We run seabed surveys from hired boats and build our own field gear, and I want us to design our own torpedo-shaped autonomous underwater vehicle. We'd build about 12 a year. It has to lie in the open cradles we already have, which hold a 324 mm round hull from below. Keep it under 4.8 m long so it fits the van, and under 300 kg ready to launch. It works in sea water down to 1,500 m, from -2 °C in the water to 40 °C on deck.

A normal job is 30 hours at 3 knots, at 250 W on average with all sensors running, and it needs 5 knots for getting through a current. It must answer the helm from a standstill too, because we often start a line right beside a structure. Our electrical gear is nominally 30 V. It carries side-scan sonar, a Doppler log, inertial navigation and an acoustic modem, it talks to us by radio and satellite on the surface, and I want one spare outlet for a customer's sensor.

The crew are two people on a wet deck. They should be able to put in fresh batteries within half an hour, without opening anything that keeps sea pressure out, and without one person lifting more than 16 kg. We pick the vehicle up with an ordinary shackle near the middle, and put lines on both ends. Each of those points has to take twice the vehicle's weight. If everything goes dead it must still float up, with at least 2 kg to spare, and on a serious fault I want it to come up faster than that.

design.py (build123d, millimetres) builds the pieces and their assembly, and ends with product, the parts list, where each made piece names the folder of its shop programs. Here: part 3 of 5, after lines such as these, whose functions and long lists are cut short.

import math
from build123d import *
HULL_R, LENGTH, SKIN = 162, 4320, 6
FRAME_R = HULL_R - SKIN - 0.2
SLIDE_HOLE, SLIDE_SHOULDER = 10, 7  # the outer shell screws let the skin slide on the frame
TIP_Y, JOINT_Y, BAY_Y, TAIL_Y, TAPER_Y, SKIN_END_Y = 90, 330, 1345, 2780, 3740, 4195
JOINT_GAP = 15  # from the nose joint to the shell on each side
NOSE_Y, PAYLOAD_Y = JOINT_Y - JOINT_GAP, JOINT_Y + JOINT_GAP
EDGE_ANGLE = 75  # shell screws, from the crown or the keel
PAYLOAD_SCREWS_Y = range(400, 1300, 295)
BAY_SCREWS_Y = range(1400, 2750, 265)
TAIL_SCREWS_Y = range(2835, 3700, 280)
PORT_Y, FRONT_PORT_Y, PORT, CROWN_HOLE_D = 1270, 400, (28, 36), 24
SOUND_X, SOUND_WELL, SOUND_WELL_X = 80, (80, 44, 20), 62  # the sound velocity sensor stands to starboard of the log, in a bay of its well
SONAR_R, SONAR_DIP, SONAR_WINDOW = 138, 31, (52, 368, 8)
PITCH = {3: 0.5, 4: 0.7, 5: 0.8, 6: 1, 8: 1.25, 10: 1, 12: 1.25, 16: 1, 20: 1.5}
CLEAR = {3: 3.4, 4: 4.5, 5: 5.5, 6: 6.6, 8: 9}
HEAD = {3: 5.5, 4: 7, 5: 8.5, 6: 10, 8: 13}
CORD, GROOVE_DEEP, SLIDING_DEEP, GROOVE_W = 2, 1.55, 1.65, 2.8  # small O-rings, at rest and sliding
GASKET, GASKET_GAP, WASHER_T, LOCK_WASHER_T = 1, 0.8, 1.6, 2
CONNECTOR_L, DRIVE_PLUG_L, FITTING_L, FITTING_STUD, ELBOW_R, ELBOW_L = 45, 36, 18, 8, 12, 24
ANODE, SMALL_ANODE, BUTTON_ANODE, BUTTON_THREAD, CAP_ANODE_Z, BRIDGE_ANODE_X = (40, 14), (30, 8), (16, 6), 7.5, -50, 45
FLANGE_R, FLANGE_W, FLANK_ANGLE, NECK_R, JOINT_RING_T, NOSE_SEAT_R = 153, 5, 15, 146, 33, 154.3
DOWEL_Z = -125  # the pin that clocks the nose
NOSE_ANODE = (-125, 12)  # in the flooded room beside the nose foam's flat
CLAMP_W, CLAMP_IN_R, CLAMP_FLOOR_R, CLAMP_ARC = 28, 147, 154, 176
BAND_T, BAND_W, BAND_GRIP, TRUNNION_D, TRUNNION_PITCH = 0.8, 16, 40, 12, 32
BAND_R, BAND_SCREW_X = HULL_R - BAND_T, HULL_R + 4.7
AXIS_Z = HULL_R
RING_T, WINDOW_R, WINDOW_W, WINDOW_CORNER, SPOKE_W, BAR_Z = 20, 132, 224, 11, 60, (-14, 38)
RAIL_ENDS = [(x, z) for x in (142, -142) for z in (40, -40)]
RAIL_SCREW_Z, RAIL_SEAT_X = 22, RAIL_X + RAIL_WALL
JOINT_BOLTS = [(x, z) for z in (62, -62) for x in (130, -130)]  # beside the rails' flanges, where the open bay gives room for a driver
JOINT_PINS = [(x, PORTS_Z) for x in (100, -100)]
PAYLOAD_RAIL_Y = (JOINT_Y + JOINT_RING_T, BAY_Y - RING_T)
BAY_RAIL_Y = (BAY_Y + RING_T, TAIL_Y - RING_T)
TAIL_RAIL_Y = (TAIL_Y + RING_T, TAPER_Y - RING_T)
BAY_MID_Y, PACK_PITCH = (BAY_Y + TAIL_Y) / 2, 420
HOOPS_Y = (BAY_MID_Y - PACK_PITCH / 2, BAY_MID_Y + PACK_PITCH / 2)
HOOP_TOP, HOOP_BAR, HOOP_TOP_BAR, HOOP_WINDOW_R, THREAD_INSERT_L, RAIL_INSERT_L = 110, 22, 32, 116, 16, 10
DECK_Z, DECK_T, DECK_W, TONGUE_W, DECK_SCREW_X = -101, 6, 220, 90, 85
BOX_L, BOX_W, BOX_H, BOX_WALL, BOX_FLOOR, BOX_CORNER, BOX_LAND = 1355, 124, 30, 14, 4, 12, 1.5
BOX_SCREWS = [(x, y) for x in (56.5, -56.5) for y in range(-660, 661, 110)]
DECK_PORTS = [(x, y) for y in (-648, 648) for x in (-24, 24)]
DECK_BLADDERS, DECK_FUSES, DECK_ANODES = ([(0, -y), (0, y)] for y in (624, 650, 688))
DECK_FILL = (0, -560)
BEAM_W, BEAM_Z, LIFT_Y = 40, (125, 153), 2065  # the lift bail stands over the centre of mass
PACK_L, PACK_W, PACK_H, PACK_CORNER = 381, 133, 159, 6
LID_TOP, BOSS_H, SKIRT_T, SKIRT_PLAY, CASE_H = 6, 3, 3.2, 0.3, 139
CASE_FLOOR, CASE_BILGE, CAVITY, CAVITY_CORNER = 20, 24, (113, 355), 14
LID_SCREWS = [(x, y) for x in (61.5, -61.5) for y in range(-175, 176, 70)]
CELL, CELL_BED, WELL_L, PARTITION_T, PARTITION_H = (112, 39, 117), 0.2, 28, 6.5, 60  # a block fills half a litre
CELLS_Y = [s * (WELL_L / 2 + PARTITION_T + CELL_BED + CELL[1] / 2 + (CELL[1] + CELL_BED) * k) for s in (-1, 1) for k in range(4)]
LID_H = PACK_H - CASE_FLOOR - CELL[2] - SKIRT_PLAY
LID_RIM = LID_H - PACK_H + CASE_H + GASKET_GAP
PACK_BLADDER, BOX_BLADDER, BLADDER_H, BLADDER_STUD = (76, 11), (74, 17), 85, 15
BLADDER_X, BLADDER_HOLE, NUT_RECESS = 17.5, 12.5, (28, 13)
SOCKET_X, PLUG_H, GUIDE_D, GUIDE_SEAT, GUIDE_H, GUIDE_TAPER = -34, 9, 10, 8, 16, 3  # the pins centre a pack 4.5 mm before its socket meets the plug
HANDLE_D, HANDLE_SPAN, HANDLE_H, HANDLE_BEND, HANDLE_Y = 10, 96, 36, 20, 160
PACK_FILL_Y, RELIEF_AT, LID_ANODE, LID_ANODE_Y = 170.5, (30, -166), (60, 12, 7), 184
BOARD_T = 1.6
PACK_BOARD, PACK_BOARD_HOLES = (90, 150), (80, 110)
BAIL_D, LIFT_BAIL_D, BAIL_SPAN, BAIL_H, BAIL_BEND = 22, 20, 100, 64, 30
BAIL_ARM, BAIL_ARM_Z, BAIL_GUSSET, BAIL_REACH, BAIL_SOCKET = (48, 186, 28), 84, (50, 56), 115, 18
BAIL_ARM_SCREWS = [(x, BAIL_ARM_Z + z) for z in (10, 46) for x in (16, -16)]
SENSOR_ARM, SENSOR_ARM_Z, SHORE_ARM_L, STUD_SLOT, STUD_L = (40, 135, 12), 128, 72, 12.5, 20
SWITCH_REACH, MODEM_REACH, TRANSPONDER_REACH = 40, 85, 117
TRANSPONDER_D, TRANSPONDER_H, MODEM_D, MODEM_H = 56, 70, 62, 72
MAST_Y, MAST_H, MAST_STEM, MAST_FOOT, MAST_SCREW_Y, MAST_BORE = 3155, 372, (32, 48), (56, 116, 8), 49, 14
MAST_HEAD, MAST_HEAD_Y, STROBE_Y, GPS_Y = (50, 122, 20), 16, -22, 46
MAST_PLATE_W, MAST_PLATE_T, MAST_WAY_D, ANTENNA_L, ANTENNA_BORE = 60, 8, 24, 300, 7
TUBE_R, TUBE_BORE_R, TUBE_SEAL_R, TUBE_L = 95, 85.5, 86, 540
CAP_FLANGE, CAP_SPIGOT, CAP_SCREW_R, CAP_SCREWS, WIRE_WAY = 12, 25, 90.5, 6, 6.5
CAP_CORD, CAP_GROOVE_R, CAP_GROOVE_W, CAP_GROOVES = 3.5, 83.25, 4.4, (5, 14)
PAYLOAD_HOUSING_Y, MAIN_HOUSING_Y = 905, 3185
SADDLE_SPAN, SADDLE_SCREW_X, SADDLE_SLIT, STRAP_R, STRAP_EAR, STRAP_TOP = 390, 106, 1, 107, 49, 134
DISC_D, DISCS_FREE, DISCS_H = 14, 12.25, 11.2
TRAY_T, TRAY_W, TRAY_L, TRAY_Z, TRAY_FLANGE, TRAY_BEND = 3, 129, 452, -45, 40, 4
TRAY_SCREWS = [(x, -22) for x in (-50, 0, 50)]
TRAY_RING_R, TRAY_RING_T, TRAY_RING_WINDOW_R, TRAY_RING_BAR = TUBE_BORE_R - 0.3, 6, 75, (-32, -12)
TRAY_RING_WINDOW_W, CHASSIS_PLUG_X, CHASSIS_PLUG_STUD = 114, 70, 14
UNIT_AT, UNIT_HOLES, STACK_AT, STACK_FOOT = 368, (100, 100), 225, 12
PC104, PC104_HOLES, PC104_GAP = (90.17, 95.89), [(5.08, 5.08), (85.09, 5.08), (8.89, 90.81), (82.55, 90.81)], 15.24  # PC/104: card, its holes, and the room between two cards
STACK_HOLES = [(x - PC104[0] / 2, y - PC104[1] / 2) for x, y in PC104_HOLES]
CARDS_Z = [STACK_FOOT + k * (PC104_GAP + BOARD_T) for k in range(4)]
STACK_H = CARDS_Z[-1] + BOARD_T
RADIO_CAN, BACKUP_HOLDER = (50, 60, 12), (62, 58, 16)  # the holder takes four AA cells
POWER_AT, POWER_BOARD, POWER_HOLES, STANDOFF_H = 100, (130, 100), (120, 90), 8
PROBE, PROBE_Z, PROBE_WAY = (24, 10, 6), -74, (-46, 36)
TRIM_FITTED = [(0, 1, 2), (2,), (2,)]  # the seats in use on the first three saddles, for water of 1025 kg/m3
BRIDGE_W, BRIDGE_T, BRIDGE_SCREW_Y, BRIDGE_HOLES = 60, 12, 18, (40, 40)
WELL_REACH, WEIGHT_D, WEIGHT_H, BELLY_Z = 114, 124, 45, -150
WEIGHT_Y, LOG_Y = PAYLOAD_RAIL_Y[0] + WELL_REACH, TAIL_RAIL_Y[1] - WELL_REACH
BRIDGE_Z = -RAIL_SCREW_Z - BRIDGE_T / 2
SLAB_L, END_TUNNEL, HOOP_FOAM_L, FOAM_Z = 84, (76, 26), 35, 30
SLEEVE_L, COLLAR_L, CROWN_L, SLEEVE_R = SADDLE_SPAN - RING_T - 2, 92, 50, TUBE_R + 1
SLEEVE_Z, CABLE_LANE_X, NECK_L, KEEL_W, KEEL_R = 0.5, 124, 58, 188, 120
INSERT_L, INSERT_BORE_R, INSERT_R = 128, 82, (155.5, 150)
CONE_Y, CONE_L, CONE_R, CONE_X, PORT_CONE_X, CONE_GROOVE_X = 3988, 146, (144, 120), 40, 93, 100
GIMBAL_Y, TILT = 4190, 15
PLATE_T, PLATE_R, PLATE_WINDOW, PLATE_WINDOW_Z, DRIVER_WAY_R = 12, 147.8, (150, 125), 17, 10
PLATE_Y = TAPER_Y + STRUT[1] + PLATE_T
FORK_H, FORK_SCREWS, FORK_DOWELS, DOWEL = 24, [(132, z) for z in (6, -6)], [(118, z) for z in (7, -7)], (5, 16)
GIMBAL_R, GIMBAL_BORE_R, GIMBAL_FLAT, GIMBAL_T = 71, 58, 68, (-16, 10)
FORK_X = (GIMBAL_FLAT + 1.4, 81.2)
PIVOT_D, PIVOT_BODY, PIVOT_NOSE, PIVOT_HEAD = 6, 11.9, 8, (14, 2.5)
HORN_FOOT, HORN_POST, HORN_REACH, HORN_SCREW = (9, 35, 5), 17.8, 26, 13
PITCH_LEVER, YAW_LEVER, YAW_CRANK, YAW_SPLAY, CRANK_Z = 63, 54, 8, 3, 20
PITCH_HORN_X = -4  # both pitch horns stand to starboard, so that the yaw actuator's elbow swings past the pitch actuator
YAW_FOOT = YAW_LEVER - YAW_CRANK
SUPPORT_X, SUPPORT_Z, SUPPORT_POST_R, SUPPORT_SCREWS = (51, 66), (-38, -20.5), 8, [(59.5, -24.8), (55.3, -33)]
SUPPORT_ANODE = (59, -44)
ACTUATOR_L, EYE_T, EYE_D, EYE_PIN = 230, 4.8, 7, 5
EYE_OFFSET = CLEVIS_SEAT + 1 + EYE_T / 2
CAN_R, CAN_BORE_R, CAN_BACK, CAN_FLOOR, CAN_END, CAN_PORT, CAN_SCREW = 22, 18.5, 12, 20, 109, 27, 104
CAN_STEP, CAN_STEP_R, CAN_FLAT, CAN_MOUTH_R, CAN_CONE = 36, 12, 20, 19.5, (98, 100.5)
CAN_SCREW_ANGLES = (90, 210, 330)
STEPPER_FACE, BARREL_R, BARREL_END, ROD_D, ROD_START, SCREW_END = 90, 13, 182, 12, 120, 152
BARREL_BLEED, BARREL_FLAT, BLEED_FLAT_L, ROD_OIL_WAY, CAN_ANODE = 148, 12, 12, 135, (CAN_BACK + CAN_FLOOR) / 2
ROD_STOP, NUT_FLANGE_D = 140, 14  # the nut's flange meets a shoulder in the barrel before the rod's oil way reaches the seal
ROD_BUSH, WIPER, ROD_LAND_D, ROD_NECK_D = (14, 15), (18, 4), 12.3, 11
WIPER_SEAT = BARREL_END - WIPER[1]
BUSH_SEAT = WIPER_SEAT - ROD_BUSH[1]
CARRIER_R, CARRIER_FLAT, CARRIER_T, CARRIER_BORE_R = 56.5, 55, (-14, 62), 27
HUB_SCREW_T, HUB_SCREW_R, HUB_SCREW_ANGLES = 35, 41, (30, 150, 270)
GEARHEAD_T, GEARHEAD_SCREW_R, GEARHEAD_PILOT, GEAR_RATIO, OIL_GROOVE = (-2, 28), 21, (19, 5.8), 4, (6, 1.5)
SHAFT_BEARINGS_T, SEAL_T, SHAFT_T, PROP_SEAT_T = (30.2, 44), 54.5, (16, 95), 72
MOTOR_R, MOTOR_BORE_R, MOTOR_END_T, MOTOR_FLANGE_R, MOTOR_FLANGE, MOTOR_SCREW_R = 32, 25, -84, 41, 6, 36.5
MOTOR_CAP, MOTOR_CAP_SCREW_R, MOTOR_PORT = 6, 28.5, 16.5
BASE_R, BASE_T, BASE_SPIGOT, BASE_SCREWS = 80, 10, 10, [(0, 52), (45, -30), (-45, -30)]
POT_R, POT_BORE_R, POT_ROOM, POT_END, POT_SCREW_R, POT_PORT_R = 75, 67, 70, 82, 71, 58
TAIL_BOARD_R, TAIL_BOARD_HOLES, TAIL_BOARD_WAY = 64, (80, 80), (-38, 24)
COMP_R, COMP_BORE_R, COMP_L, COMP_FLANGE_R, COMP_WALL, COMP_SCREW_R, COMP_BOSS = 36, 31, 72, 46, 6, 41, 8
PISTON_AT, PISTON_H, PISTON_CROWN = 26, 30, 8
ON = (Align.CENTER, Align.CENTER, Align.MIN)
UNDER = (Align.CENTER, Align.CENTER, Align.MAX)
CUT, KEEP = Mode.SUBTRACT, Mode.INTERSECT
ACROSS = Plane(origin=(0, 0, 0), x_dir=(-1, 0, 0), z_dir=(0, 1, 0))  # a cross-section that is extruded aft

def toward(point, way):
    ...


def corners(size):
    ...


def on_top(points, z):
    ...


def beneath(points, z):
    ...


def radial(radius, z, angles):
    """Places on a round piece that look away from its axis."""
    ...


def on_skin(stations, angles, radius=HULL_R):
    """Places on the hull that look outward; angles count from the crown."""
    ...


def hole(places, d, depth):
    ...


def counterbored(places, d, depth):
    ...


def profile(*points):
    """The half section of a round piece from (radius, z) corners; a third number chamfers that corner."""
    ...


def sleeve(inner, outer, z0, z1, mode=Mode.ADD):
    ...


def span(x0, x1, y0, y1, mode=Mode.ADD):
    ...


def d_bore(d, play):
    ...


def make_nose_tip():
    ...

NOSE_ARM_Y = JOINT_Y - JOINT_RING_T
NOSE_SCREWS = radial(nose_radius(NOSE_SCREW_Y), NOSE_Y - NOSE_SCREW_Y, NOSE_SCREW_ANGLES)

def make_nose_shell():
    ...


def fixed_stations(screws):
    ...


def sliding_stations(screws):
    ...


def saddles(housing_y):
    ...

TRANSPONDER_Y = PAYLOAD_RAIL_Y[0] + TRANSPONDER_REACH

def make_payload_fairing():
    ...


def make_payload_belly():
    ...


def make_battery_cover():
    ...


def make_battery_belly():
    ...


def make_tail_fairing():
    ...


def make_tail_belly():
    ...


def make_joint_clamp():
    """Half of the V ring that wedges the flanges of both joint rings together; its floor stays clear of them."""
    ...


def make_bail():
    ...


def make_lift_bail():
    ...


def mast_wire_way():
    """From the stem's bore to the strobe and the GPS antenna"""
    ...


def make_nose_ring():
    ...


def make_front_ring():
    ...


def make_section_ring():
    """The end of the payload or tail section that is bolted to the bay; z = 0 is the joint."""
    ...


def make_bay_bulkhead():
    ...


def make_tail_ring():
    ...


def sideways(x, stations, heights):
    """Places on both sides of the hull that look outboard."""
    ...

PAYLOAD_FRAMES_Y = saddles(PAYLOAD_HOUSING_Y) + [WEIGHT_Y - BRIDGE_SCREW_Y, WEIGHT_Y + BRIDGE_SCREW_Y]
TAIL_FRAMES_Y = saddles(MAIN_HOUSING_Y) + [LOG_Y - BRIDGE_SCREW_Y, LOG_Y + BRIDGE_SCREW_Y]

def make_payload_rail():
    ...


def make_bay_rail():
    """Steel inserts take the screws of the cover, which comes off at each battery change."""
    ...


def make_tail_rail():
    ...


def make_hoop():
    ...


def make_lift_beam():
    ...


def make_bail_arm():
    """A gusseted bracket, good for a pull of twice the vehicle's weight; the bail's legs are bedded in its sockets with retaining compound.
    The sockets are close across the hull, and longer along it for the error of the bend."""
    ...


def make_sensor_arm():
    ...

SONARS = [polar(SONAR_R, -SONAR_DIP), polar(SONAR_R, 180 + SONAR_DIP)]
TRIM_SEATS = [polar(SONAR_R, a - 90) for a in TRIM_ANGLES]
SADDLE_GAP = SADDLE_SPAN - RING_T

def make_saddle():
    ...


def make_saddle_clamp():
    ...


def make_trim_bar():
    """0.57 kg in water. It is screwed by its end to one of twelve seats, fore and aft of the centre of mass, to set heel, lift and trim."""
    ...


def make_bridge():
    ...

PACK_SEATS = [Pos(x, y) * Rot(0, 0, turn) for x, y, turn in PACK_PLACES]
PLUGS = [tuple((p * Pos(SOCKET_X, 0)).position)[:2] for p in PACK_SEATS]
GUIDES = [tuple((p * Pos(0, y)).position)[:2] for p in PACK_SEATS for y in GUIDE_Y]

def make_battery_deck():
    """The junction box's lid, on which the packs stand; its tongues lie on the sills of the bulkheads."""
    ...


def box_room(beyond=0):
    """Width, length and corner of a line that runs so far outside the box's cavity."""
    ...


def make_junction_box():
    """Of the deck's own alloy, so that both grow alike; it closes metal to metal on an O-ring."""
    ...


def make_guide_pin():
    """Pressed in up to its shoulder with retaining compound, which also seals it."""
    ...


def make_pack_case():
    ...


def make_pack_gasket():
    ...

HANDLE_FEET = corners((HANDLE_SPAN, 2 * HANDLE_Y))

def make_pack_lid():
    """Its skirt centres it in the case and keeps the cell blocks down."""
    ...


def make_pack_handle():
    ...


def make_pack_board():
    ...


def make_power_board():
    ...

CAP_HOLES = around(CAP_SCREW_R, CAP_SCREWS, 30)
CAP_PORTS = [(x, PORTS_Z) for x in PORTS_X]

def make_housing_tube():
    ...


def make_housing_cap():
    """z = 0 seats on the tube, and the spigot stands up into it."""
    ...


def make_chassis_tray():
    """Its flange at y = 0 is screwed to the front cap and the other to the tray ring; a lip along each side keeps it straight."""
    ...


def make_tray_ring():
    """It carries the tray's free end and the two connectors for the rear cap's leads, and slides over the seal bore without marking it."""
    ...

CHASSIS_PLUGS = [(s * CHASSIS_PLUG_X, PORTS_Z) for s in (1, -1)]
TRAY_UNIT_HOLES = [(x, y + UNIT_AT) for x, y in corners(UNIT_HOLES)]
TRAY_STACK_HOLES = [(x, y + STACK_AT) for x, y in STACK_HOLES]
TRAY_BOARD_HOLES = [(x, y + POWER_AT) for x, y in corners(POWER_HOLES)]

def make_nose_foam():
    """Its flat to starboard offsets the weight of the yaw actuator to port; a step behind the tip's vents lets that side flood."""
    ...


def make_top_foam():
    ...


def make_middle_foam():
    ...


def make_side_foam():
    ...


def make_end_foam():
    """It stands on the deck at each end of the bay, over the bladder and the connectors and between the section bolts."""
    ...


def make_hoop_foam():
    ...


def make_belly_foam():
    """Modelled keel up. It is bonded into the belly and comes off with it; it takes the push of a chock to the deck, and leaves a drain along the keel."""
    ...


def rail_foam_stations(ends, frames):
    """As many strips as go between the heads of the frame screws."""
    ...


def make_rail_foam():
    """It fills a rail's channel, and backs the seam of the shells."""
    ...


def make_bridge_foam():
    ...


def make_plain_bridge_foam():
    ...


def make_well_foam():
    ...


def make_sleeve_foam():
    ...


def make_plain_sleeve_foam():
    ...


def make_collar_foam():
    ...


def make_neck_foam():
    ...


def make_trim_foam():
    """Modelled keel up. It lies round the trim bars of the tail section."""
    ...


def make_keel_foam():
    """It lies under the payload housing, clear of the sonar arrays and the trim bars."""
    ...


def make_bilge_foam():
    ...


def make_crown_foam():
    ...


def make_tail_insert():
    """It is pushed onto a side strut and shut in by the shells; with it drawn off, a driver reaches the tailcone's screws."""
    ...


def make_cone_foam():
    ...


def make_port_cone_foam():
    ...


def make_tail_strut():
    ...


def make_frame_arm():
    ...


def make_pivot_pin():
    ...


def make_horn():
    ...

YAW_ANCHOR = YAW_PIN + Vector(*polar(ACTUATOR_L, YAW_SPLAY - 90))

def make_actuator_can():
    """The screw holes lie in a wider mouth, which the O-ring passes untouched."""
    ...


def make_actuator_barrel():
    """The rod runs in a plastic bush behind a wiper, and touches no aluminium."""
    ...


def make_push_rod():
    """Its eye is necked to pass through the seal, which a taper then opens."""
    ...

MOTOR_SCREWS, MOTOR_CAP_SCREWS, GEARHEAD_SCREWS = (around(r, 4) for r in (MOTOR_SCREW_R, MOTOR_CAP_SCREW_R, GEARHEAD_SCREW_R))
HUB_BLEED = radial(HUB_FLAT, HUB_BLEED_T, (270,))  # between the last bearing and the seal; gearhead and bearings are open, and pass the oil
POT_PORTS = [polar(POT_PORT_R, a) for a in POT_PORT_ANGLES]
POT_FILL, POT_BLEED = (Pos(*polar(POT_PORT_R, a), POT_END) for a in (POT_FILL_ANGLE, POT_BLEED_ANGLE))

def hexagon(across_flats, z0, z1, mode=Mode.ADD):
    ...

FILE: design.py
def stepped(*steps, bore=0):
    """A round unit from (diameter, from, to) steps."""
    with BuildPart() as unit:
        for d, z0, z1 in steps:
            sleeve(bore / 2, d / 2, z0, z1)
    return unit.part


def make_cap_screw(d, length):
    with BuildPart() as screw:
        revolve(profile((0, -length), (d / 2, -length, d / 10), (d / 2, 0), (HEAD[d] / 2, 0), (HEAD[d] / 2, d, d / 10), (0, d)), Axis.Z)
        hexagon(0.8 * d, 0.45 * d, d, CUT)
    return screw.part


def make_flush_screw(d, length):
    with BuildPart() as screw:
        revolve(profile((0, -length), (d / 2, -length, d / 10), (d / 2, -0.62 * d), (1.12 * d, 0), (0, 0)), Axis.Z)
        hexagon(0.6 * d, -0.44 * d, 0, CUT)
    return screw.part


def make_lock_nut():
    with BuildPart() as nut:
        hexagon(8, 0, 4.7)
        sleeve(0, 3.75, 4.7, 6.2)
        sleeve(0, 2.5, 0, 6.2, CUT)
    return nut.part


def make_thin_nut():
    with BuildPart() as nut:
        hexagon(18, 0, 6)
        sleeve(0, 6, 0, 6, CUT)
    return nut.part


def make_nose_band():
    """The strip is looped round a trunnion at each end; the gap between them is the screw's take-up."""
    with BuildPart() as band:
        with BuildSketch():
            Circle(HULL_R)
            Circle(BAND_R, mode=CUT)
            span(0, 2 * HULL_R, -TRUNNION_PITCH / 2, TRUNNION_PITCH / 2, CUT)
            with Locations((BAND_SCREW_X, TRUNNION_PITCH / 2), (BAND_SCREW_X, -TRUNNION_PITCH / 2)):
                Circle(TRUNNION_D / 2)
        extrude(amount=BAND_W / 2, both=True)
        seats = [toward((BAND_SCREW_X, s * (BAND_GRIP / 2 + 5), 0), (0, s, 0)) for s in (1, -1)]
        hole(seats, 10, 5)
        hole(seats, CLEAR[5], BAND_GRIP / 2)
    return band.part


def make_valve(height):
    """A poppet valve on a stud of M10 x 1, with its dust cap."""
    with BuildPart() as valve:
        hexagon(14, 0, 6)
        add(stepped((10, -FITTING_STUD, 0), (12, 6, height)))
        hole(beneath([(0, 0)], -FITTING_STUD), 6, FITTING_STUD + 4)
    return valve.part


def make_shoulder_screw():
    with BuildPart() as screw:
        add(stepped((4, -8, 0), (EYE_PIN - 0.02, 0, 10), (9, 10, 14)))
        hexagon(2.5, 11.5, 14, CUT)
    return screw.part


def make_sliding_screw():
    r = SLIDE_SHOULDER / 2
    with BuildPart() as screw:
        revolve(profile((0, -8), (2.5, -8, 0.5), (2.5, 0), (r, 0), (r, 6.3), (2 * r, 6.3), (2 * r, 7.8, 0.8), (0, 7.8)), Axis.Z)
        hexagon(3, 5, 7.8, CUT)
    return screw.part


def sealing_plug(d, length, head, height):
    with BuildPart() as plug:
        revolve(profile((0, -length), (d / 2, -length, 0.5), (d / 2, 0), (head / 2, 0), (head / 2, height, 1), (0, height)), Axis.Z)
        hexagon(d / 3 + 2, 1, height, CUT)
    return plug.part


def make_dowel(d, length):
    with BuildPart() as pin:
        revolve(profile((0, 0), (d / 2, 0, d / 10), (d / 2, length, d / 10), (0, length)), Axis.Z)
    return pin.part


def make_standoff():
    with BuildPart() as post:
        hexagon(5.5, 0, STANDOFF_H)
        sleeve(0, 1.5, -6, 0)
        hole([Pos(0, 0, STANDOFF_H)], 3, 6)
    return post.part


def make_o_ring(root_r, cord=CORD):
    with BuildPart() as ring:
        Torus(root_r + cord / 2, cord / 2)
    return ring.part


def make_box_o_ring():
    width, length, corner = box_room(BOX_LAND + GROOVE_W / 2)
    with BuildPart() as ring:
        with BuildSketch(mode=Mode.PRIVATE) as line:
            RectangleRounded(width, length, corner)
        with BuildSketch(Plane.XZ), Locations((width / 2, 0)):
            Circle(CORD / 2)
        sweep(path=line.face().outer_wire())
    return ring.part


def make_rod_wiper():
    r, rim, width = ROD_D / 2, WIPER[0] / 2, WIPER[1]
    with BuildPart() as wiper:
        revolve(profile((r + 0.5, 0), (rim, 0, 0.3), (rim, width), (r + 1.5, width), (r + 0.5, width + 1.5), (r - 0.2, width + 1.5), (r + 0.5, width - 1)), Axis.Z)
    return wiper.part


def make_mast_potting():
    """It fills the stem, the antenna's bore and the head's wire way, round all joints of the leads."""
    with BuildPart() as potting:
        add(stepped((MAST_BORE, -MAST_H, -ANTENNA_L), (ANTENNA_BORE, -ANTENNA_L, 0), (MAST_BORE, 0, 6)))
        extrude(mast_wire_way(), MAST_HEAD[2] - 12)
    return potting.part


def make_lip_seal(outer, width):
    r, rim = 6, outer / 2
    with BuildPart() as seal:
        revolve(profile((r + 1, 0), (rim, 0, 0.4), (rim, width), (rim - 1.2, width), (rim - 1.2, 1.8), (r + 1.8, 1.8), (r + 1.8, width - 0.4), (r + 1, width - 0.4), (r - 0.2, width - 1.8)), Axis.Z)
    return seal.part


def make_bulkhead_connector():
    """With its locking sleeve and mated plug, which on the two ports of the second payload interface is a blank one."""
    with BuildPart() as connector:
        hexagon(19, 0, 8)
        add(stepped((12, -12, 0), (15.5, 8, 14), (21, 14, 32), (13, 32, CONNECTOR_L)))
    return connector.part


def make_hose_fitting():
    with BuildPart() as fitting:
        hexagon(14, 0, 6)
        hexagon(12, 8, FITTING_L)
        add(stepped((10, -FITTING_STUD, 0), (9, 6, 8)))
        sleeve(0, 3, -FITTING_STUD, FITTING_L, CUT)
    return fitting.part


ELBOW_MOUTH = toward((ELBOW_L, 0, ELBOW_R), (1, 0, 0))


def make_hose_elbow():
    """It leads the yaw actuator's tube off along the can, clear of the pitch actuator."""
    with BuildPart() as elbow:
        hexagon(14, 0, 4)
        sleeve(0, 5, -FITTING_STUD, 0)
        with BuildSketch(ELBOW_MOUTH):
            RegularPolygon(6, 6, major_radius=False, rotation=30)
        extrude(amount=-10)
        with BuildLine(Plane.XZ, mode=Mode.PRIVATE) as bend:
            FilletPolyline((0, -FITTING_STUD), (0, ELBOW_R), (ELBOW_L, ELBOW_R), radius=ELBOW_R)
        for d, mode in ((9, Mode.ADD), (6, CUT)):
            with BuildSketch(Plane.XY.offset(-FITTING_STUD)):
                Circle(d / 2)
            sweep(path=bend.line, mode=mode)
    return elbow.part


def make_cell_block():
    with BuildPart() as block:
        with BuildSketch():
            RectangleRounded(*CELL[:2], CAVITY_CORNER)
        extrude(amount=CELL[2])
    return block.part


def make_pack_socket():
    mouth = 0.5 - CASE_FLOOR
    with BuildPart() as socket:
        revolve(profile((6.1, mouth, 1.5), (10, mouth), (10, 0), (13, 0), (13, 4), (0, 4), (0, mouth + PLUG_H + 0.5), (6.1, mouth + PLUG_H + 0.5)), Axis.Z)
        hexagon(17, 4, 14)
    return socket.part


def make_deck_plug():
    with BuildPart() as plug:
        revolve(profile((0, -DECK_T), (8, -DECK_T), (8, -0.5), (6, -0.5), (6, PLUG_H, 1.5), (0, PLUG_H)), Axis.Z)
        hexagon(24, -DECK_T - 10, -DECK_T)
    return plug.part


def make_lid_anode():
    with BuildPart() as anode:
        Box(*LID_ANODE, align=ON)
        hole(beneath([(0, 0)], 0), CLEAR[4], LID_ANODE[2])
    return anode.part


def make_bladder(length, thickness):
    """A key in the stud's bore holds it while its nut is tightened."""
    with BuildPart() as bladder:
        for wall, mode in ((0, Mode.ADD), (1.5, CUT)):
            with BuildSketch(Plane.XY.offset(wall)):
                SlotOverall(length - 2 * wall, thickness - 2 * wall)
            extrude(amount=BLADDER_H - 2 * wall, mode=mode)
        add(stepped((12, -BLADDER_STUD, 0), (22, 0, 3)))
        hexagon(6, -BLADDER_STUD, 3, CUT)
    return bladder.part


def boxed_unit(size, holes):
    with BuildPart() as unit:
        with BuildSketch():
            RectangleRounded(*size[:2], 8)
        extrude(amount=size[2])
        chamfer(unit.edges().group_by(Axis.Z)[-1], 4)
        hole(beneath(corners(holes), 0), 4, 10)
    return unit.part


def make_computer_stack():
    with BuildPart() as stack:
        with Locations(*STACK_HOLES):
            Cylinder(3, STACK_H, align=ON)
        with Locations(*[(0, 0, z) for z in CARDS_Z]):
            Box(*PC104, BOARD_T, align=ON)
            Box(50, 60, 8, align=ON)
        hole(beneath(STACK_HOLES, 0) + on_top(STACK_HOLES, STACK_H), 3, 10)
    return stack.part


def stacked_card(block):
    """A PC/104 card on its four spacers."""
    with BuildPart() as card:
        with Locations(*STACK_HOLES):
            Cylinder(3, PC104_GAP, align=ON)
        with Locations((0, 0, PC104_GAP)):
            Box(*PC104, BOARD_T, align=ON)
            Box(*block, align=ON)
        hole(beneath(STACK_HOLES, 0), 3.2, PC104_GAP + BOARD_T)
    return card.part


def make_radio_card():
    return stacked_card(RADIO_CAN)


def make_backup_card():
    return stacked_card(BACKUP_HOLDER)


def make_sonar_array():
    half = SADDLE_GAP / 2
    with BuildPart() as array:
        with BuildSketch():
            RectangleRounded(26, 48, 4)
        extrude(amount=half, both=True)
        hole(on_top([(0, 0)], half) + beneath([(0, 0)], -half), 6, 15)
    return array.part


def make_doppler_log():
    face = BELLY_Z - BRIDGE_Z
    with BuildPart() as log:
        revolve(profile((0, 0), (52, 0, 2), (52, face + 50), (WEIGHT_D / 2, face + 50), (WEIGHT_D / 2, face + 16), (14, face - 2), (0, face - 2)), Axis.Z)
        with Locations(*[Rot(0, 0, a) * Pos(37, 0, face + 7) * Rot(0, -20, 0) for a in (45, 135, 225, 315)]):
            Cylinder(20, 5)
        hole(on_top(corners(BRIDGE_HOLES), 0), 6, 15)
    return log.part


def make_weight_release():
    with BuildPart() as release:
        Cylinder(38, BRIDGE_Z - BELLY_Z - WEIGHT_H + 3, align=UNDER)
        hole(on_top(corners(BRIDGE_HOLES), 0), 6, 15)
    return release.part


def make_drop_weight():
    with BuildPart() as weight:
        revolve(profile((0, 0), (WEIGHT_D / 2, 0, 3), (WEIGHT_D / 2, WEIGHT_H, 2), (39, WEIGHT_H, 1), (39, WEIGHT_H - 3), (0, WEIGHT_H - 3)), Axis.Z)
    return weight.part


def make_modem_head():
    with BuildPart() as head:
        revolve(profile((0, -STUD_L), (6, -STUD_L), (6, 0), (MODEM_D / 2, 0), (MODEM_D / 2, 32), (26, 36), (24, MODEM_H, 3), (0, MODEM_H)), Axis.Z)
    return head.part


def domed(d, height, edge):
    with BuildPart() as dome:
        Cylinder(d / 2, height, align=ON)
        fillet(dome.edges().sort_by(Axis.Z)[-1], edge)
    return dome.part


def make_gearhead():
    """Its pilot and its nose each keep a bearing in; its screws go in from the output side."""
    (front, back), nose = GEARHEAD_T, SHAFT_BEARINGS_T[0] - 0.2
    pilot, start = GEARHEAD_PILOT[0] / 2 - 0.005, front - GEARHEAD_PILOT[1]
    with BuildPart() as case:
        revolve(profile((7.2, start), (pilot, start, 0.3), (pilot, front), (26, front), (26, back, 0.5), (13, back), (13, nose), (10.2, nose), (10.2, 12.5), (7.2, 12.5)), Axis.Z)
        counterbored(on_top(GEARHEAD_SCREWS, back), 3, back - front)
    return case.part


def gearhead_hub(d, bore, z0, z1):
    with BuildPart() as hub:
        sleeve(0, d / 2, z0, z1)
        extrude(Pos(0, 0, z0) * d_bore(bore, 0.04), z1 - z0, mode=CUT)
    return hub.part


def make_stepper():
    with BuildPart() as motor:
        add(stepped((36, STEPPER_FACE - 52, STEPPER_FACE), (16, STEPPER_FACE, STEPPER_FACE + 8)))
        hole([Pos(0, 0, STEPPER_FACE + 8)], 6.1, 40)
    return motor.part


# ---------------------------------------------------------------- places

def at(x, y, z):
    return Pos(x, y, z + AXIS_Z)


def aft(y, x=0, z=0):
    return at(x, y, z) * Location(ACROSS)


def fore(y, x=0, z=0):
    return at(x, y, z) * Rot(90, 0, 0)


def within(frames, places):
    return [frame * place for frame in frames for place in places]


def sunk(places, depth):
    return [place * Pos(0, 0, -depth) for place in places]


def each(name, count, batch=0):
    """The names of a run of copies."""
    return [f"{name}-{batch * count + k + 1}" for k in range(count)]

def spot(place, x=0, y=0, z=0):
    return [round(v, 3) for v in (place * Pos(x, y, z)).position]


def way(place, x=0, y=0, z=1):
    return [round(v, 5) for v in (place * Pos(x, y, z)).position - place.position]


def put(copies, source, travel=60):
    return {"put": [copies] if isinstance(copies, str) else copies, "from": source, "travel": travel}


def group(name, *steps):
    return {"group": name, "steps": list(steps)}


def thread(d, z0, z1, male=True, x=0, y=0, pitch=None):
    return {"male": male, "d": d, "pitch": pitch or PITCH[d], "from": [x, y, z0], "to": [x, y, z1]}


if __name__ == "__main__":
    hull, over, about, flip = at(0, 0, 0), Rot(0, 180, 0), Rot(0, 0, 180), Rot(180, 0, 0)
    both_sides = [hull, hull * over]
    edges = (EDGE_ANGLE, -EDGE_ANGLE)
    seams = [(side, ys, angle) for ys in (PAYLOAD_SCREWS_Y, BAY_SCREWS_Y, TAIL_SCREWS_Y) for side in both_sides for angle in edges]
    shell_screws = [side * p for side, ys, angle in seams for p in on_skin(fixed_stations(ys), [angle])]
    sliding_screws = [side * p for side, ys, angle in seams for p in on_skin(sliding_stations(ys), [angle], FRAME_R)]
    rail_inserts = [side * p for side, ys, angle in seams[4:8] for p in on_skin(ys, [angle], FRAME_R)]
    nose_screws = within([fore(NOSE_Y)], NOSE_SCREWS)
    rail_rings, bulkheads = [fore(BAY_Y), aft(BAY_Y), fore(TAIL_Y), aft(TAIL_Y), fore(TAPER_Y)], [aft(BAY_Y), fore(TAIL_Y)]
    frame_screws = within([hull], sideways(RAIL_SEAT_X, PAYLOAD_FRAMES_Y, [-RAIL_SCREW_Z]) + sideways(RAIL_SEAT_X, HOOPS_Y, [RAIL_SCREW_Z, -RAIL_SCREW_Z])
                          + sideways(RAIL_SEAT_X, TAIL_FRAMES_Y, [-RAIL_SCREW_Z]))
    plate = fore(PLATE_Y)
    bail_arms = [at(0, NOSE_ARM_Y, BAIL_ARM_Z) * about, at(0, PLATE_Y, BAIL_ARM_Z)]
    bails = [p * Rot(0, 0, 90) for p in within(bail_arms, [Pos(0, BAIL_REACH, BAIL_ARM[2] - BAIL_SOCKET)]) + [at(0, LIFT_Y, BEAM_Z[1])]]
    bail_feet = [(BAIL_SPAN / 2, 0), (-BAIL_SPAN / 2, 0)]
    arm_top = SENSOR_ARM_Z + SENSOR_ARM[2] / 2
    transponder, deck_switch, modem = (at(0, y, arm_top) for y in (TRANSPONDER_Y, TAIL_RAIL_Y[0] + SWITCH_REACH, TAIL_RAIL_Y[0] + MODEM_REACH))
    shore = at(0, PORT_Y, arm_top)
    mast = at(0, MAST_Y, STRAP_TOP + MAST_PLATE_T)
    mast_top = mast * Pos(0, 0, MAST_H + MAST_HEAD[2] - 6)

    deck = at(0, BAY_MID_Y, DECK_Z)
    packs = within([deck], PACK_SEATS)
    lids = within(packs, [Pos(0, 0, PACK_H - LID_H)])
    pack_boards = within(lids, [Pos(0, 0, LID_H - LID_TOP - BOSS_H) * over])
    deck_ports, fuses = within([deck], on_top(DECK_PORTS, 0)), within([deck], on_top(DECK_FUSES, 0))
    pack_bladders, box_bladders = within(packs, [Pos(BLADDER_X, 0, CASE_FLOOR)]), within([deck], on_top(DECK_BLADDERS, 0))
    lid_anodes = within(lids, [Pos(0, LID_ANODE_Y, LID_RIM + LID_TOP)])
    bays_y = [BAY_MID_Y + k * PACK_PITCH for k in (-1, 0, 1)]

    housings = (PAYLOAD_HOUSING_Y, MAIN_HOUSING_Y)
    caps = [p for y in housings for p in (aft(y - TUBE_L / 2), fore(y + TUBE_L / 2))]
    ports = within(caps, beneath(CAP_PORTS, -CAP_FLANGE))
    vents, mast_port, depth_port = (4, 19), 14, 17
    saddle_stations = list(zip((fore, aft, aft, aft), saddles(PAYLOAD_HOUSING_Y) + saddles(MAIN_HOUSING_Y)))
    saddle_places = [facing(y) for facing, y in saddle_stations]
    saddle_ears = within(saddle_places, [toward((s * SADDLE_SCREW_X, STRAP_EAR, 0), (0, 1, 0)) for s in (1, -1)])
    trim_seats = [facing(y, *TRIM_SEATS[n]) for (facing, y), seats in zip(saddle_stations, TRIM_FITTED) for n in seats]
    trays = [at(0, y - TUBE_L / 2 + CAP_SPIGOT, TRAY_Z) for y in housings]
    power_boards = within(trays, [Pos(0, POWER_AT, TRAY_T + STANDOFF_H)])
    tray_rings, radio = within(caps[::2], [Pos(0, 0, CAP_SPIGOT + TRAY_L)]), trays[1] * Pos(0, STACK_AT, TRAY_T + STACK_H)
    backup = radio * Pos(0, 0, PC104_GAP + BOARD_T)
    probes = within(caps[::2], [Pos(0, PROBE_Z, CAP_SPIGOT)])
    bridges = [at(0, y, BRIDGE_Z) for y in (WEIGHT_Y, LOG_Y)]
    sound_sensor = bridges[1] * Pos(-SOUND_X, 0) * flip
    small_anodes = (within(caps, beneath([(0, CAP_ANODE_Z)], -CAP_FLANGE)) + within(bridges, [Pos(BRIDGE_ANODE_X, 0, BRIDGE_T)])
                    + within([deck], on_top(DECK_ANODES, 0)))

    pot = aft(TAPER_Y)
    compensator = pot * Pos(0, 0, POT_END)
    tail_board = pot * Pos(0, 0, BASE_T + BASE_SPIGOT + STANDOFF_H)
    centre, gimbal = at(0, GIMBAL_Y, 0), aft(GIMBAL_Y)
    horns = [aft(PLATE_Y, PITCH_HORN_X, -PITCH_LEVER) * Rot(0, 0, 90), gimbal * Pos(-PITCH_HORN_X, -PITCH_LEVER, GIMBAL_T[0]) * Rot(0, 0, 90) * over,
             gimbal * Pos(-YAW_FOOT, 0, CARRIER_T[0]) * over]
    actuators = [horns[0] * Pos(0, EYE_OFFSET, HORN_REACH), centre * Pos(YAW_ANCHOR.X, YAW_ANCHOR.Y, EYE_OFFSET) * Rot(0, 0, YAW_SPLAY) * Location(ACROSS)]
    eyes = within(actuators, [toward((0, -EYE_T / 2, z), (0, -1, 0)) for z in (0, ACTUATOR_L)])
    cans = [actuators[0] * about, actuators[1]]
    can_screws = within(cans, radial(CAN_R, CAN_SCREW, CAN_SCREW_ANGLES))
    pivots = within([gimbal], radial(GIMBAL_FLAT, 0, (90, 270)) + radial(FORK_X[1], 0, (180, 0)))
    pivot_bushes = within([gimbal], radial(CARRIER_FLAT, 0, (90, 270)) + radial(GIMBAL_FLAT, 0, (180, 0)))
    duct_screws = within([gimbal], radial(HUB_SCREW_R, HUB_SCREW_T, HUB_SCREW_ANGLES))
    fittings = (within([pot], on_top(POT_PORTS, POT_END)) + within([gimbal], beneath([(0, MOTOR_PORT)], MOTOR_END_T - MOTOR_CAP))
                + within(cans, radial(CAN_FLAT, CAN_PORT, (0,))))
    elbow, piston_floor = fittings[5] * about, compensator * Pos(0, 0, PISTON_AT + PISTON_CROWN)
    bleeds = within(cans, radial(BARREL_FLAT, BARREL_BLEED, (90,))) + within([gimbal], HUB_BLEED)
    button_anodes = (within(cans, radial(CAN_FLAT, CAN_ANODE, (90,))) + within([gimbal], beneath([(0, -MOTOR_PORT)], MOTOR_END_T - MOTOR_CAP))
                     + within([centre], beneath([SUPPORT_ANODE], SUPPORT_Z[0])) + within([fore(JOINT_Y)], on_top([NOSE_ANODE], JOINT_RING_T)))

    m3x6, m3x8, m3x12, m3x35, m3x40 = (make_cap_screw(3, length) for length in (6, 8, 12, 35, 40))
    m4x12, m4x16, m4x20 = (make_cap_screw(4, length) for length in (12, 16, 20))
    m5x16, m5x30, m5x35, m5x50 = (make_cap_screw(5, length) for length in (16, 30, 35, 50))
    m6x16, m6x20, m6x25, m6x70 = (make_cap_screw(6, length) for length in (16, 20, 25, 70))
    m8x25, m8x30, m8x35, m8x40, m8x50 = (make_cap_screw(8, length) for length in (25, 30, 35, 40, 50))
    flush, sliding_screw, thin_nut, dowel = make_flush_screw(5, 16), make_sliding_screw(), make_thin_nut(), make_dowel(*DOWEL)
    bleed_screw, fill_plug, vent_plug, relief_valve = sealing_plug(4, 4, 8, 2.6), sealing_plug(6, 6, 10.5, 3.3), sealing_plug(12, 12, 19, 6), make_valve(12)
    section_ring, bulkhead, hoop, joint_clamp = make_section_ring(), make_bay_bulkhead(), make_hoop(), make_joint_clamp()
    payload_rail, bay_rail, tail_rail = make_payload_rail(), make_bay_rail(), make_tail_rail()
    bail, bail_arm, sensor_arm, bridge, guide_pin = make_bail(), make_bail_arm(), make_sensor_arm(), make_bridge(), make_guide_pin()
    case, gasket, lid, handle, pack_board = make_pack_case(), make_pack_gasket(), make_pack_lid(), make_pack_handle(), make_pack_board()
    cell, socket, plug, bladder, box_bladder = make_cell_block(), make_pack_socket(), make_deck_plug(), make_bladder(*PACK_BLADDER), make_bladder(*BOX_BLADDER)
    tube, cap, saddle, saddle_clamp, tray = make_housing_tube(), make_housing_cap(), make_saddle(), make_saddle_clamp(), make_chassis_tray()
    cap_ring, connector, standoff, power_board = make_o_ring(CAP_GROOVE_R - 0.35, CAP_CORD), make_bulkhead_connector(), make_standoff(), make_power_board()
    computer, sonar, tray_ring, fuse = make_computer_stack(), make_sonar_array(), make_tray_ring(), stepped((12, -12, 0), (19, 0, 8), (16, 8, 40))
    anode, small_anode, lid_anode = *(stepped((d, 0, height), bore=CLEAR[6]) for d, height in (ANODE, SMALL_ANODE)), make_lid_anode()
    thread_insert, lock_washer = stepped((12, -THREAD_INSERT_L, 0), bore=8), stepped((13.5, 0, LOCK_WASHER_T), bore=8.7)
    rail_insert, button_anode, flush_m8 = stepped((8, -RAIL_INSERT_L, 0), bore=5), stepped((BUTTON_ANODE[0], 0, BUTTON_ANODE[1]), bore=CLEAR[4]), make_flush_screw(8, 30)
    discs = stepped((DISC_D, 0, DISCS_H), bore=6.4)
    chassis_plug = stepped((16, -CHASSIS_PLUG_STUD, 0), (20, 0, 4), (18, 4, 24))
    drive_plug = stepped((12, -12, 0), (19, 0, 8), (21, 8, 26), (14, 26, DRIVE_PLUG_L), bore=6)
    top_foam, side_foam, bridge_foam, well_foam = make_top_foam(), make_side_foam(), make_bridge_foam(), make_well_foam()
    sleeve_foam, collar_foam, crown_foam, insert = make_sleeve_foam(), make_collar_foam(), make_crown_foam(), make_tail_insert()
    nose_foam, middle_foam, end_foam, hoop_foam = make_nose_foam(), make_middle_foam(), make_end_foam(), make_hoop_foam()
    neck_foam, trim_foam, keel_foam, bilge_foam, cone_foam = make_neck_foam(), make_trim_foam(), make_keel_foam(), make_bilge_foam(), make_cone_foam()
    belly_foam, rail_foam, plain_bridge_foam, plain_sleeve_foam = make_belly_foam(), make_rail_foam(), make_plain_bridge_foam(), make_plain_sleeve_foam()
    strut, frame_arm, horn, pivot_pin, fitting = make_tail_strut(), make_frame_arm(), make_horn(), make_pivot_pin(), make_hose_fitting()
    pivot_bush, eye_bush = stepped((12, 0, 1), (PIVOT_D + 2, -7, 0), bore=PIVOT_D + 0.04), stepped((11, 0, 1), (EYE_D, -4, 0), bore=EYE_PIN + 0.04)
    can, barrel, rod, stepper, eye_screw = make_actuator_can(), make_actuator_barrel(), make_push_rod(), make_stepper(), make_shoulder_screw()
    lead_screw, lead_nut = stepped((6, STEPPER_FACE - 31.9, SCREW_END)), stepped((NUT_FLANGE_D, ROD_START - 3, ROD_START), (10, ROD_START, ROD_START + 9), bore=6)
    rod_seal, can_ring, piston_ring = make_o_ring(ROD_D / 2 - 0.2), make_o_ring(CAN_BORE_R - 1.75), make_o_ring(COMP_BORE_R - 1.75)
    rod_bush, wiper = stepped((ROD_BUSH[0], BUSH_SEAT, WIPER_SEAT), bore=ROD_D + 0.04), make_rod_wiper()
    inner_6001, outer_6001 = stepped((17.1, 0, 8), bore=12), stepped((28, 0, 8), bore=17.2)
    inner_698, outer_698 = stepped((11.5, 0, 6), bore=8), stepped((19, 0, 6), bore=11.6)
    trim_bar, probe = make_trim_bar(), Box(*PROBE, align=ON)
    grommet = stepped((10.5, -1.5, 0), (CLEAR[8], 0, TRAY_T), (13, TRAY_T, TRAY_T + 2), bore=4)
    handle_ring, wide_washer = make_o_ring(3, 1), stepped((18, 0, WASHER_T), bore=6.4)
    collars_y = [y + s * (SADDLE_SPAN + RING_T + COLLAR_L + 2) / 2 for y in housings for s in (-1, 1)]
    rail_spans = {"Payload rail": (PAYLOAD_RAIL_Y, PAYLOAD_FRAMES_Y), "Bay rail": (BAY_RAIL_Y, HOOPS_Y), "Tail rail": (TAIL_RAIL_Y, TAIL_FRAMES_Y)}
    rail_fill = [(f"{name}-{n}", y, turn) for name, spans in rail_spans.items() for n, turn in ((1, 90), (2, -90)) for y in rail_foam_stations(*spans)]

    assembly = Compound(children=[
        aft(JOINT_Y) * make_front_ring(),  # Front ring-1
        fore(JOINT_Y) * make_nose_ring(),  # Nose ring-1
        *[p * section_ring for p in (fore(BAY_Y), aft(TAIL_Y))],  # Section ring
        *[p * bulkhead for p in bulkheads],  # Bay bulkhead
        fore(TAPER_Y) * make_tail_ring(),  # Tail ring-1
        *[p * payload_rail for p in both_sides],  # Payload rail
        *[p * bay_rail for p in both_sides],  # Bay rail
        *[p * tail_rail for p in both_sides],  # Tail rail
        *[p * m8x30 for p in sunk(within([aft(JOINT_Y)], beneath(RAIL_ENDS, 0)) + within([fore(JOINT_Y)], beneath(BAIL_ARM_SCREWS, 0)), JOINT_GAP + 8.5)],  # Joint ring screw
        *[p * m8x30 for p in within(rail_rings, beneath(RAIL_ENDS, 8.5))],  # Rail screw
        *[p * m8x40 for p in within(bulkheads, on_top(JOINT_BOLTS, RING_T))],  # Section bolt
        *[fore(y) * hoop for y in HOOPS_Y],  # Hoop
        *[p * m6x16 for p in frame_screws],  # Frame screw
        *[at(0, y, HOOP_TOP - 0.5) * thread_insert for y in HOOPS_Y],  # Thread insert
        *[p * rail_insert for p in rail_inserts],  # Rail insert
        at(0, BAY_MID_Y, 0) * make_lift_beam(),  # Lift beam-1
        *[at(0, y, BEAM_Z[1] - 8.5) * lock_washer for y in HOOPS_Y],  # Lock washer
        *[at(0, y, BEAM_Z[1] - 8.5 + LOCK_WASHER_T) * m8x50 for y in HOOPS_Y],  # Beam bolt
        *[p * bail_arm for p in bail_arms],  # Bail arm
        *[p * bail for p in bails[:2]],  # Bail
        bails[2] * make_lift_bail(),  # Lift bail-1
        *[p * m8x25 for p in within(bails[:2], beneath(bail_feet, BAIL_SOCKET - BAIL_ARM[2]))],  # Bail screw
        *[p * m8x30 for p in within([plate], on_top(BAIL_ARM_SCREWS, PLATE_T))],  # Bail arm screw
        *[p * m8x35 for p in within(bails[2:], beneath(bail_feet, 8.5 + BEAM_Z[0] - BEAM_Z[1]))],  # Lift bail screw

        fore(TIP_Y) * make_nose_tip(),  # Nose tip-1
        fore(NOSE_Y) * make_nose_shell(),  # Nose shell-1
        *[p * flush for p in nose_screws],  # Nose screw
        *[fore(JOINT_Y) * Rot(0, 0, a - CLAMP_ARC / 2) * joint_clamp for a in (90, 270)],  # Joint clamp
        fore(JOINT_Y) * make_nose_band(),  # Nose band-1
        at(BAND_SCREW_X, JOINT_Y, BAND_GRIP / 2) * m5x50,  # Band screw-1
        at(BAND_SCREW_X, JOINT_Y, -BAND_GRIP / 2) * flip * make_lock_nut(),  # Band nut-1
        hull * make_payload_fairing(),  # Payload fairing-1
        hull * over * make_payload_belly(),  # Payload belly-1
        hull * make_battery_cover(),  # Battery cover-1
        hull * over * make_battery_belly(),  # Battery belly-1
        hull * make_tail_fairing(),  # Tail fairing-1
        hull * over * make_tail_belly(),  # Tail belly-1
        *[p * flush for p in shell_screws],  # Shell screw
        *[p * sliding_screw for p in sliding_screws],  # Sliding screw

        fore(NOSE_Y) * nose_foam,  # Nose foam-1
        *[at(0, BAY_MID_Y, 0) * p * Pos(0, PACK_PITCH) * top_foam for p in (about, Pos())],  # Top foam
        at(0, BAY_MID_Y, 0) * middle_foam,  # Middle foam-1
        *[at(0, BAY_MID_Y + PACK_PITCH, 0) * p * side_foam for p in (Pos(), about)],  # Side foam
        *[at(0, y, 0) * end_foam for y in (BAY_RAIL_Y[0] + SLAB_L / 2 + 1, BAY_RAIL_Y[1] - SLAB_L / 2 - 1)],  # End foam
        *[at(0, y, 0) * hoop_foam for y in HOOPS_Y],  # Hoop foam
        *[at(0, y, 0) * over * p * belly_foam for y in bays_y for p in (Pos(), about)],  # Belly foam
        *[at(0, y, 0) * Rot(0, turn, 0) * rail_foam for _, y, turn in rail_fill],  # Rail foam
        at(0, WEIGHT_Y, 0) * bridge_foam,  # Bridge foam-1
        at(0, LOG_Y, 0) * plain_bridge_foam,  # Plain bridge foam-1
        *[at(0, y, 0) * over * well_foam for y in (WEIGHT_Y, LOG_Y)],  # Well foam
        at(0, MAIN_HOUSING_Y, 0) * sleeve_foam,  # Sleeve foam-1
        *[p * plain_sleeve_foam for p in (at(0, PAYLOAD_HOUSING_Y, 0), at(0, MAIN_HOUSING_Y, 0) * over)],  # Plain sleeve foam
        *[p * Pos(0, collars_y[k], 0) * collar_foam for k in (0, 1, 3) for p in both_sides],  # Collar foam
        at(0, collars_y[2], 0) * over * trim_foam,  # Trim foam-1
        at(0, collars_y[2] + (COLLAR_L - NECK_L) / 2, 0) * neck_foam,  # Neck foam-1
        *[at(0, PAYLOAD_HOUSING_Y + k * SADDLE_GAP / 8, 0) * keel_foam for k in (-3, -1, 1, 3)],  # Keel foam
        *[at(0, y, 0) * over * bilge_foam for y in (PAYLOAD_RAIL_Y[1] - SLAB_L / 2 - 1, TAIL_RAIL_Y[0] + SLAB_L / 2 + 1)],  # Bilge foam
        *[at(0, y, 0) * crown_foam for y in (PAYLOAD_RAIL_Y[1] - 1.5 * CROWN_L - 14, PAYLOAD_RAIL_Y[1] - CROWN_L / 2 - 1, TAIL_RAIL_Y[0] + CROWN_L / 2 + 1)],  # Crown foam
        *[at(0, TAPER_Y + 2 + INSERT_L / 2, 0) * Rot(0, turn, 0) * insert for turn in (90, -90)],  # Tail insert
        at(0, CONE_Y, 0) * Rot(0, -90, 0) * cone_foam,  # Cone foam-1
        at(0, CONE_Y, 0) * Rot(0, 90, 0) * make_port_cone_foam(),  # Port cone foam-1

        deck * Pos(0, 0, -DECK_T) * make_battery_deck(),  # Battery deck-1
        deck * Pos(0, 0, -DECK_T - GROOVE_DEEP / 2) * make_box_o_ring(),  # Box O-ring-1
        deck * Pos(0, 0, -DECK_T - BOX_H) * make_junction_box(),  # Junction box-1
        *[p * flush for p in within([deck], on_top(BOX_SCREWS, 0))],  # Box screw
        *[p * m6x20 for p in within([deck], beneath(corners((2 * DECK_SCREW_X, PACK_PITCH)), -DECK_T))],  # Deck screw
        *[p * guide_pin for p in within([deck], on_top(GUIDES, 0)) + [fore(JOINT_Y, 0, DOWEL_Z)] + within(bulkheads, beneath(JOINT_PINS, 0))],  # Guide pin
        *[p * plug for p in within([deck], on_top(PLUGS, 0))],  # Blind-mate plug
        *[p * connector for p in deck_ports],  # Box connector
        *[p * fuse for p in fuses],  # Bus fuse
        *[p * case for p in packs],  # Pack case
        *[p * socket for p in within(packs, [Pos(SOCKET_X, 0, CASE_FLOOR)])],  # Blind-mate socket
        *[p * bladder for p in pack_bladders],  # Bladder
        *[p * box_bladder for p in box_bladders],  # Box bladder
        *[p * flip * thin_nut for p in sunk(pack_bladders, CASE_FLOOR - NUT_RECESS[1]) + sunk(box_bladders, DECK_T)],  # Bladder nut
        *[p * cell for p in within(packs, [Pos(0, y, CASE_FLOOR) for y in sorted(CELLS_Y)])],  # Cell block
        *[p * gasket for p in within(packs, [Pos(0, 0, CASE_H + (GASKET_GAP - GASKET) / 2)])],  # Pack gasket
        *[p * lid for p in lids],  # Pack lid
        *[p * m4x20 for p in within(lids, on_top(LID_SCREWS, LID_RIM + LID_TOP))],  # Lid screw
        *[p * fill_plug for p in within(lids, [Pos(0, PACK_FILL_Y, LID_H)]) + [deck * Pos(*DECK_FILL), pot * POT_BLEED]],  # Fill plug
        *[p * relief_valve for p in within(lids, [Pos(*RELIEF_AT, LID_H)])],  # Relief valve
        *[p * lid_anode for p in lid_anodes],  # Lid anode
        *[p * Pos(0, 0, LID_ANODE[2]) * m4x12 for p in lid_anodes],  # Lid anode screw
        *[p * handle for p in within(lids, on_top([(0, HANDLE_Y), (0, -HANDLE_Y)], LID_H))],  # Pack handle
        *[p * handle_ring for p in within(lids, on_top(HANDLE_FEET, LID_H - GASKET_GAP / 2))],  # Handle O-ring
        *[p * m5x16 for p in within(lids, beneath(HANDLE_FEET, LID_H - LID_TOP))],  # Handle screw
        *[p * pack_board for p in pack_boards],  # Pack board
        *[p * m3x6 for p in within(pack_boards, on_top(corners(PACK_BOARD_HOLES), BOARD_T))],  # Pack board screw

        *[aft(y) * tube for y in housings],  # Housing tube
        *[p * cap for p in caps],  # Housing cap
        *[p * cap_ring for p in within(caps, [Pos(0, 0, z + CAP_GROOVE_W / 2) for z in CAP_GROOVES])],  # Cap O-ring
        *[p * m4x20 for p in within(caps, beneath(CAP_HOLES, -CAP_FLANGE))],  # Cap screw
        *[ports[n] * connector for n in range(20) if n not in (*vents, mast_port, depth_port)],  # Bulkhead connector
        ports[mast_port] * connector,  # Mast connector-1
        *[ports[n] * vent_plug for n in vents],  # Vent plug
        ports[depth_port] * stepped((12, -12, 0), (22, 0, 40), (12, 40, 46)),  # Depth sensor-1
        sound_sensor * stepped((12, -STUD_L, 0), (22, 0, 70), (6, 70, 100), (22, 100, 106)),  # Sound velocity sensor-1
        *[p * saddle for p in saddle_places],  # Saddle
        *[p * saddle_clamp for p in saddle_places],  # Saddle clamp
        *[p * discs for p in saddle_ears],  # Disc spring stack
        *[p * Pos(0, 0, DISCS_H) * m6x70 for p in saddle_ears],  # Saddle screw
        *[p * tray for p in trays],  # Chassis tray
        *[p * m4x12 for p in within(caps[::2], on_top(TRAY_SCREWS, CAP_SPIGOT + TRAY_T))],  # Tray screw with thread lock
        *[p * tray_ring for p in tray_rings],  # Tray ring

        *[p * m4x12 for p in within(tray_rings, on_top(TRAY_SCREWS, TRAY_RING_T))],  # Tray ring screw
        *[p * chassis_plug for p in within(tray_rings, on_top(CHASSIS_PLUGS, TRAY_RING_T))],  # Chassis connector
        trays[0] * Pos(0, UNIT_AT, TRAY_T) * boxed_unit((116, 150, 80), UNIT_HOLES),  # Sonar processor-1
        trays[1] * Pos(0, UNIT_AT, TRAY_T) * boxed_unit((116, 140, 100), UNIT_HOLES),  # Inertial unit-1
        *[p * Pos(0, STACK_AT, TRAY_T) * computer for p in trays],  # Computer
        radio * make_radio_card(),  # Radio card-1
        backup * make_backup_card(),  # Backup card-1
        *[p * m3x40 for p in within([backup], on_top(STACK_HOLES, PC104_GAP + BOARD_T))],  # Card screw
        *[p * m3x12 for p in within(trays, beneath(TRAY_STACK_HOLES, 0))],  # Computer screw
        *[p * m4x12 for p in within(trays, beneath(TRAY_UNIT_HOLES, 0))],  # Unit screw with thread lock
        *[p * standoff for p in within(trays, on_top(TRAY_BOARD_HOLES, TRAY_T)) + within([tail_board], on_top(corners(TAIL_BOARD_HOLES), -STANDOFF_H))],  # Standoff
        *[p * power_board for p in power_boards],  # Power board
        *[p * m3x6 for p in within(power_boards, on_top(corners(POWER_HOLES), BOARD_T)) + within([tail_board], on_top(corners(TAIL_BOARD_HOLES), BOARD_T))],  # Board screw
        *[fore(PAYLOAD_HOUSING_Y) * Rot(0, 0, a) * Pos(SONAR_R, 0) * sonar for a in (-SONAR_DIP, 180 + SONAR_DIP)],  # Sonar array
        *[p * m6x25 for p in within(saddle_places[:2], on_top(SONARS, RING_T / 2 - 6.5))],  # Sonar screw
        *[p * trim_bar for p in sunk(trim_seats, RING_T / 2)],  # Trim bar
        *[p * m6x25 for p in sunk(trim_seats, 6.5 - RING_T / 2)],  # Trim screw
        *[p * probe for p in probes],  # Leak sensor
        *[p * Pos(*PROBE_WAY) * grommet for p in trays],  # Grommet
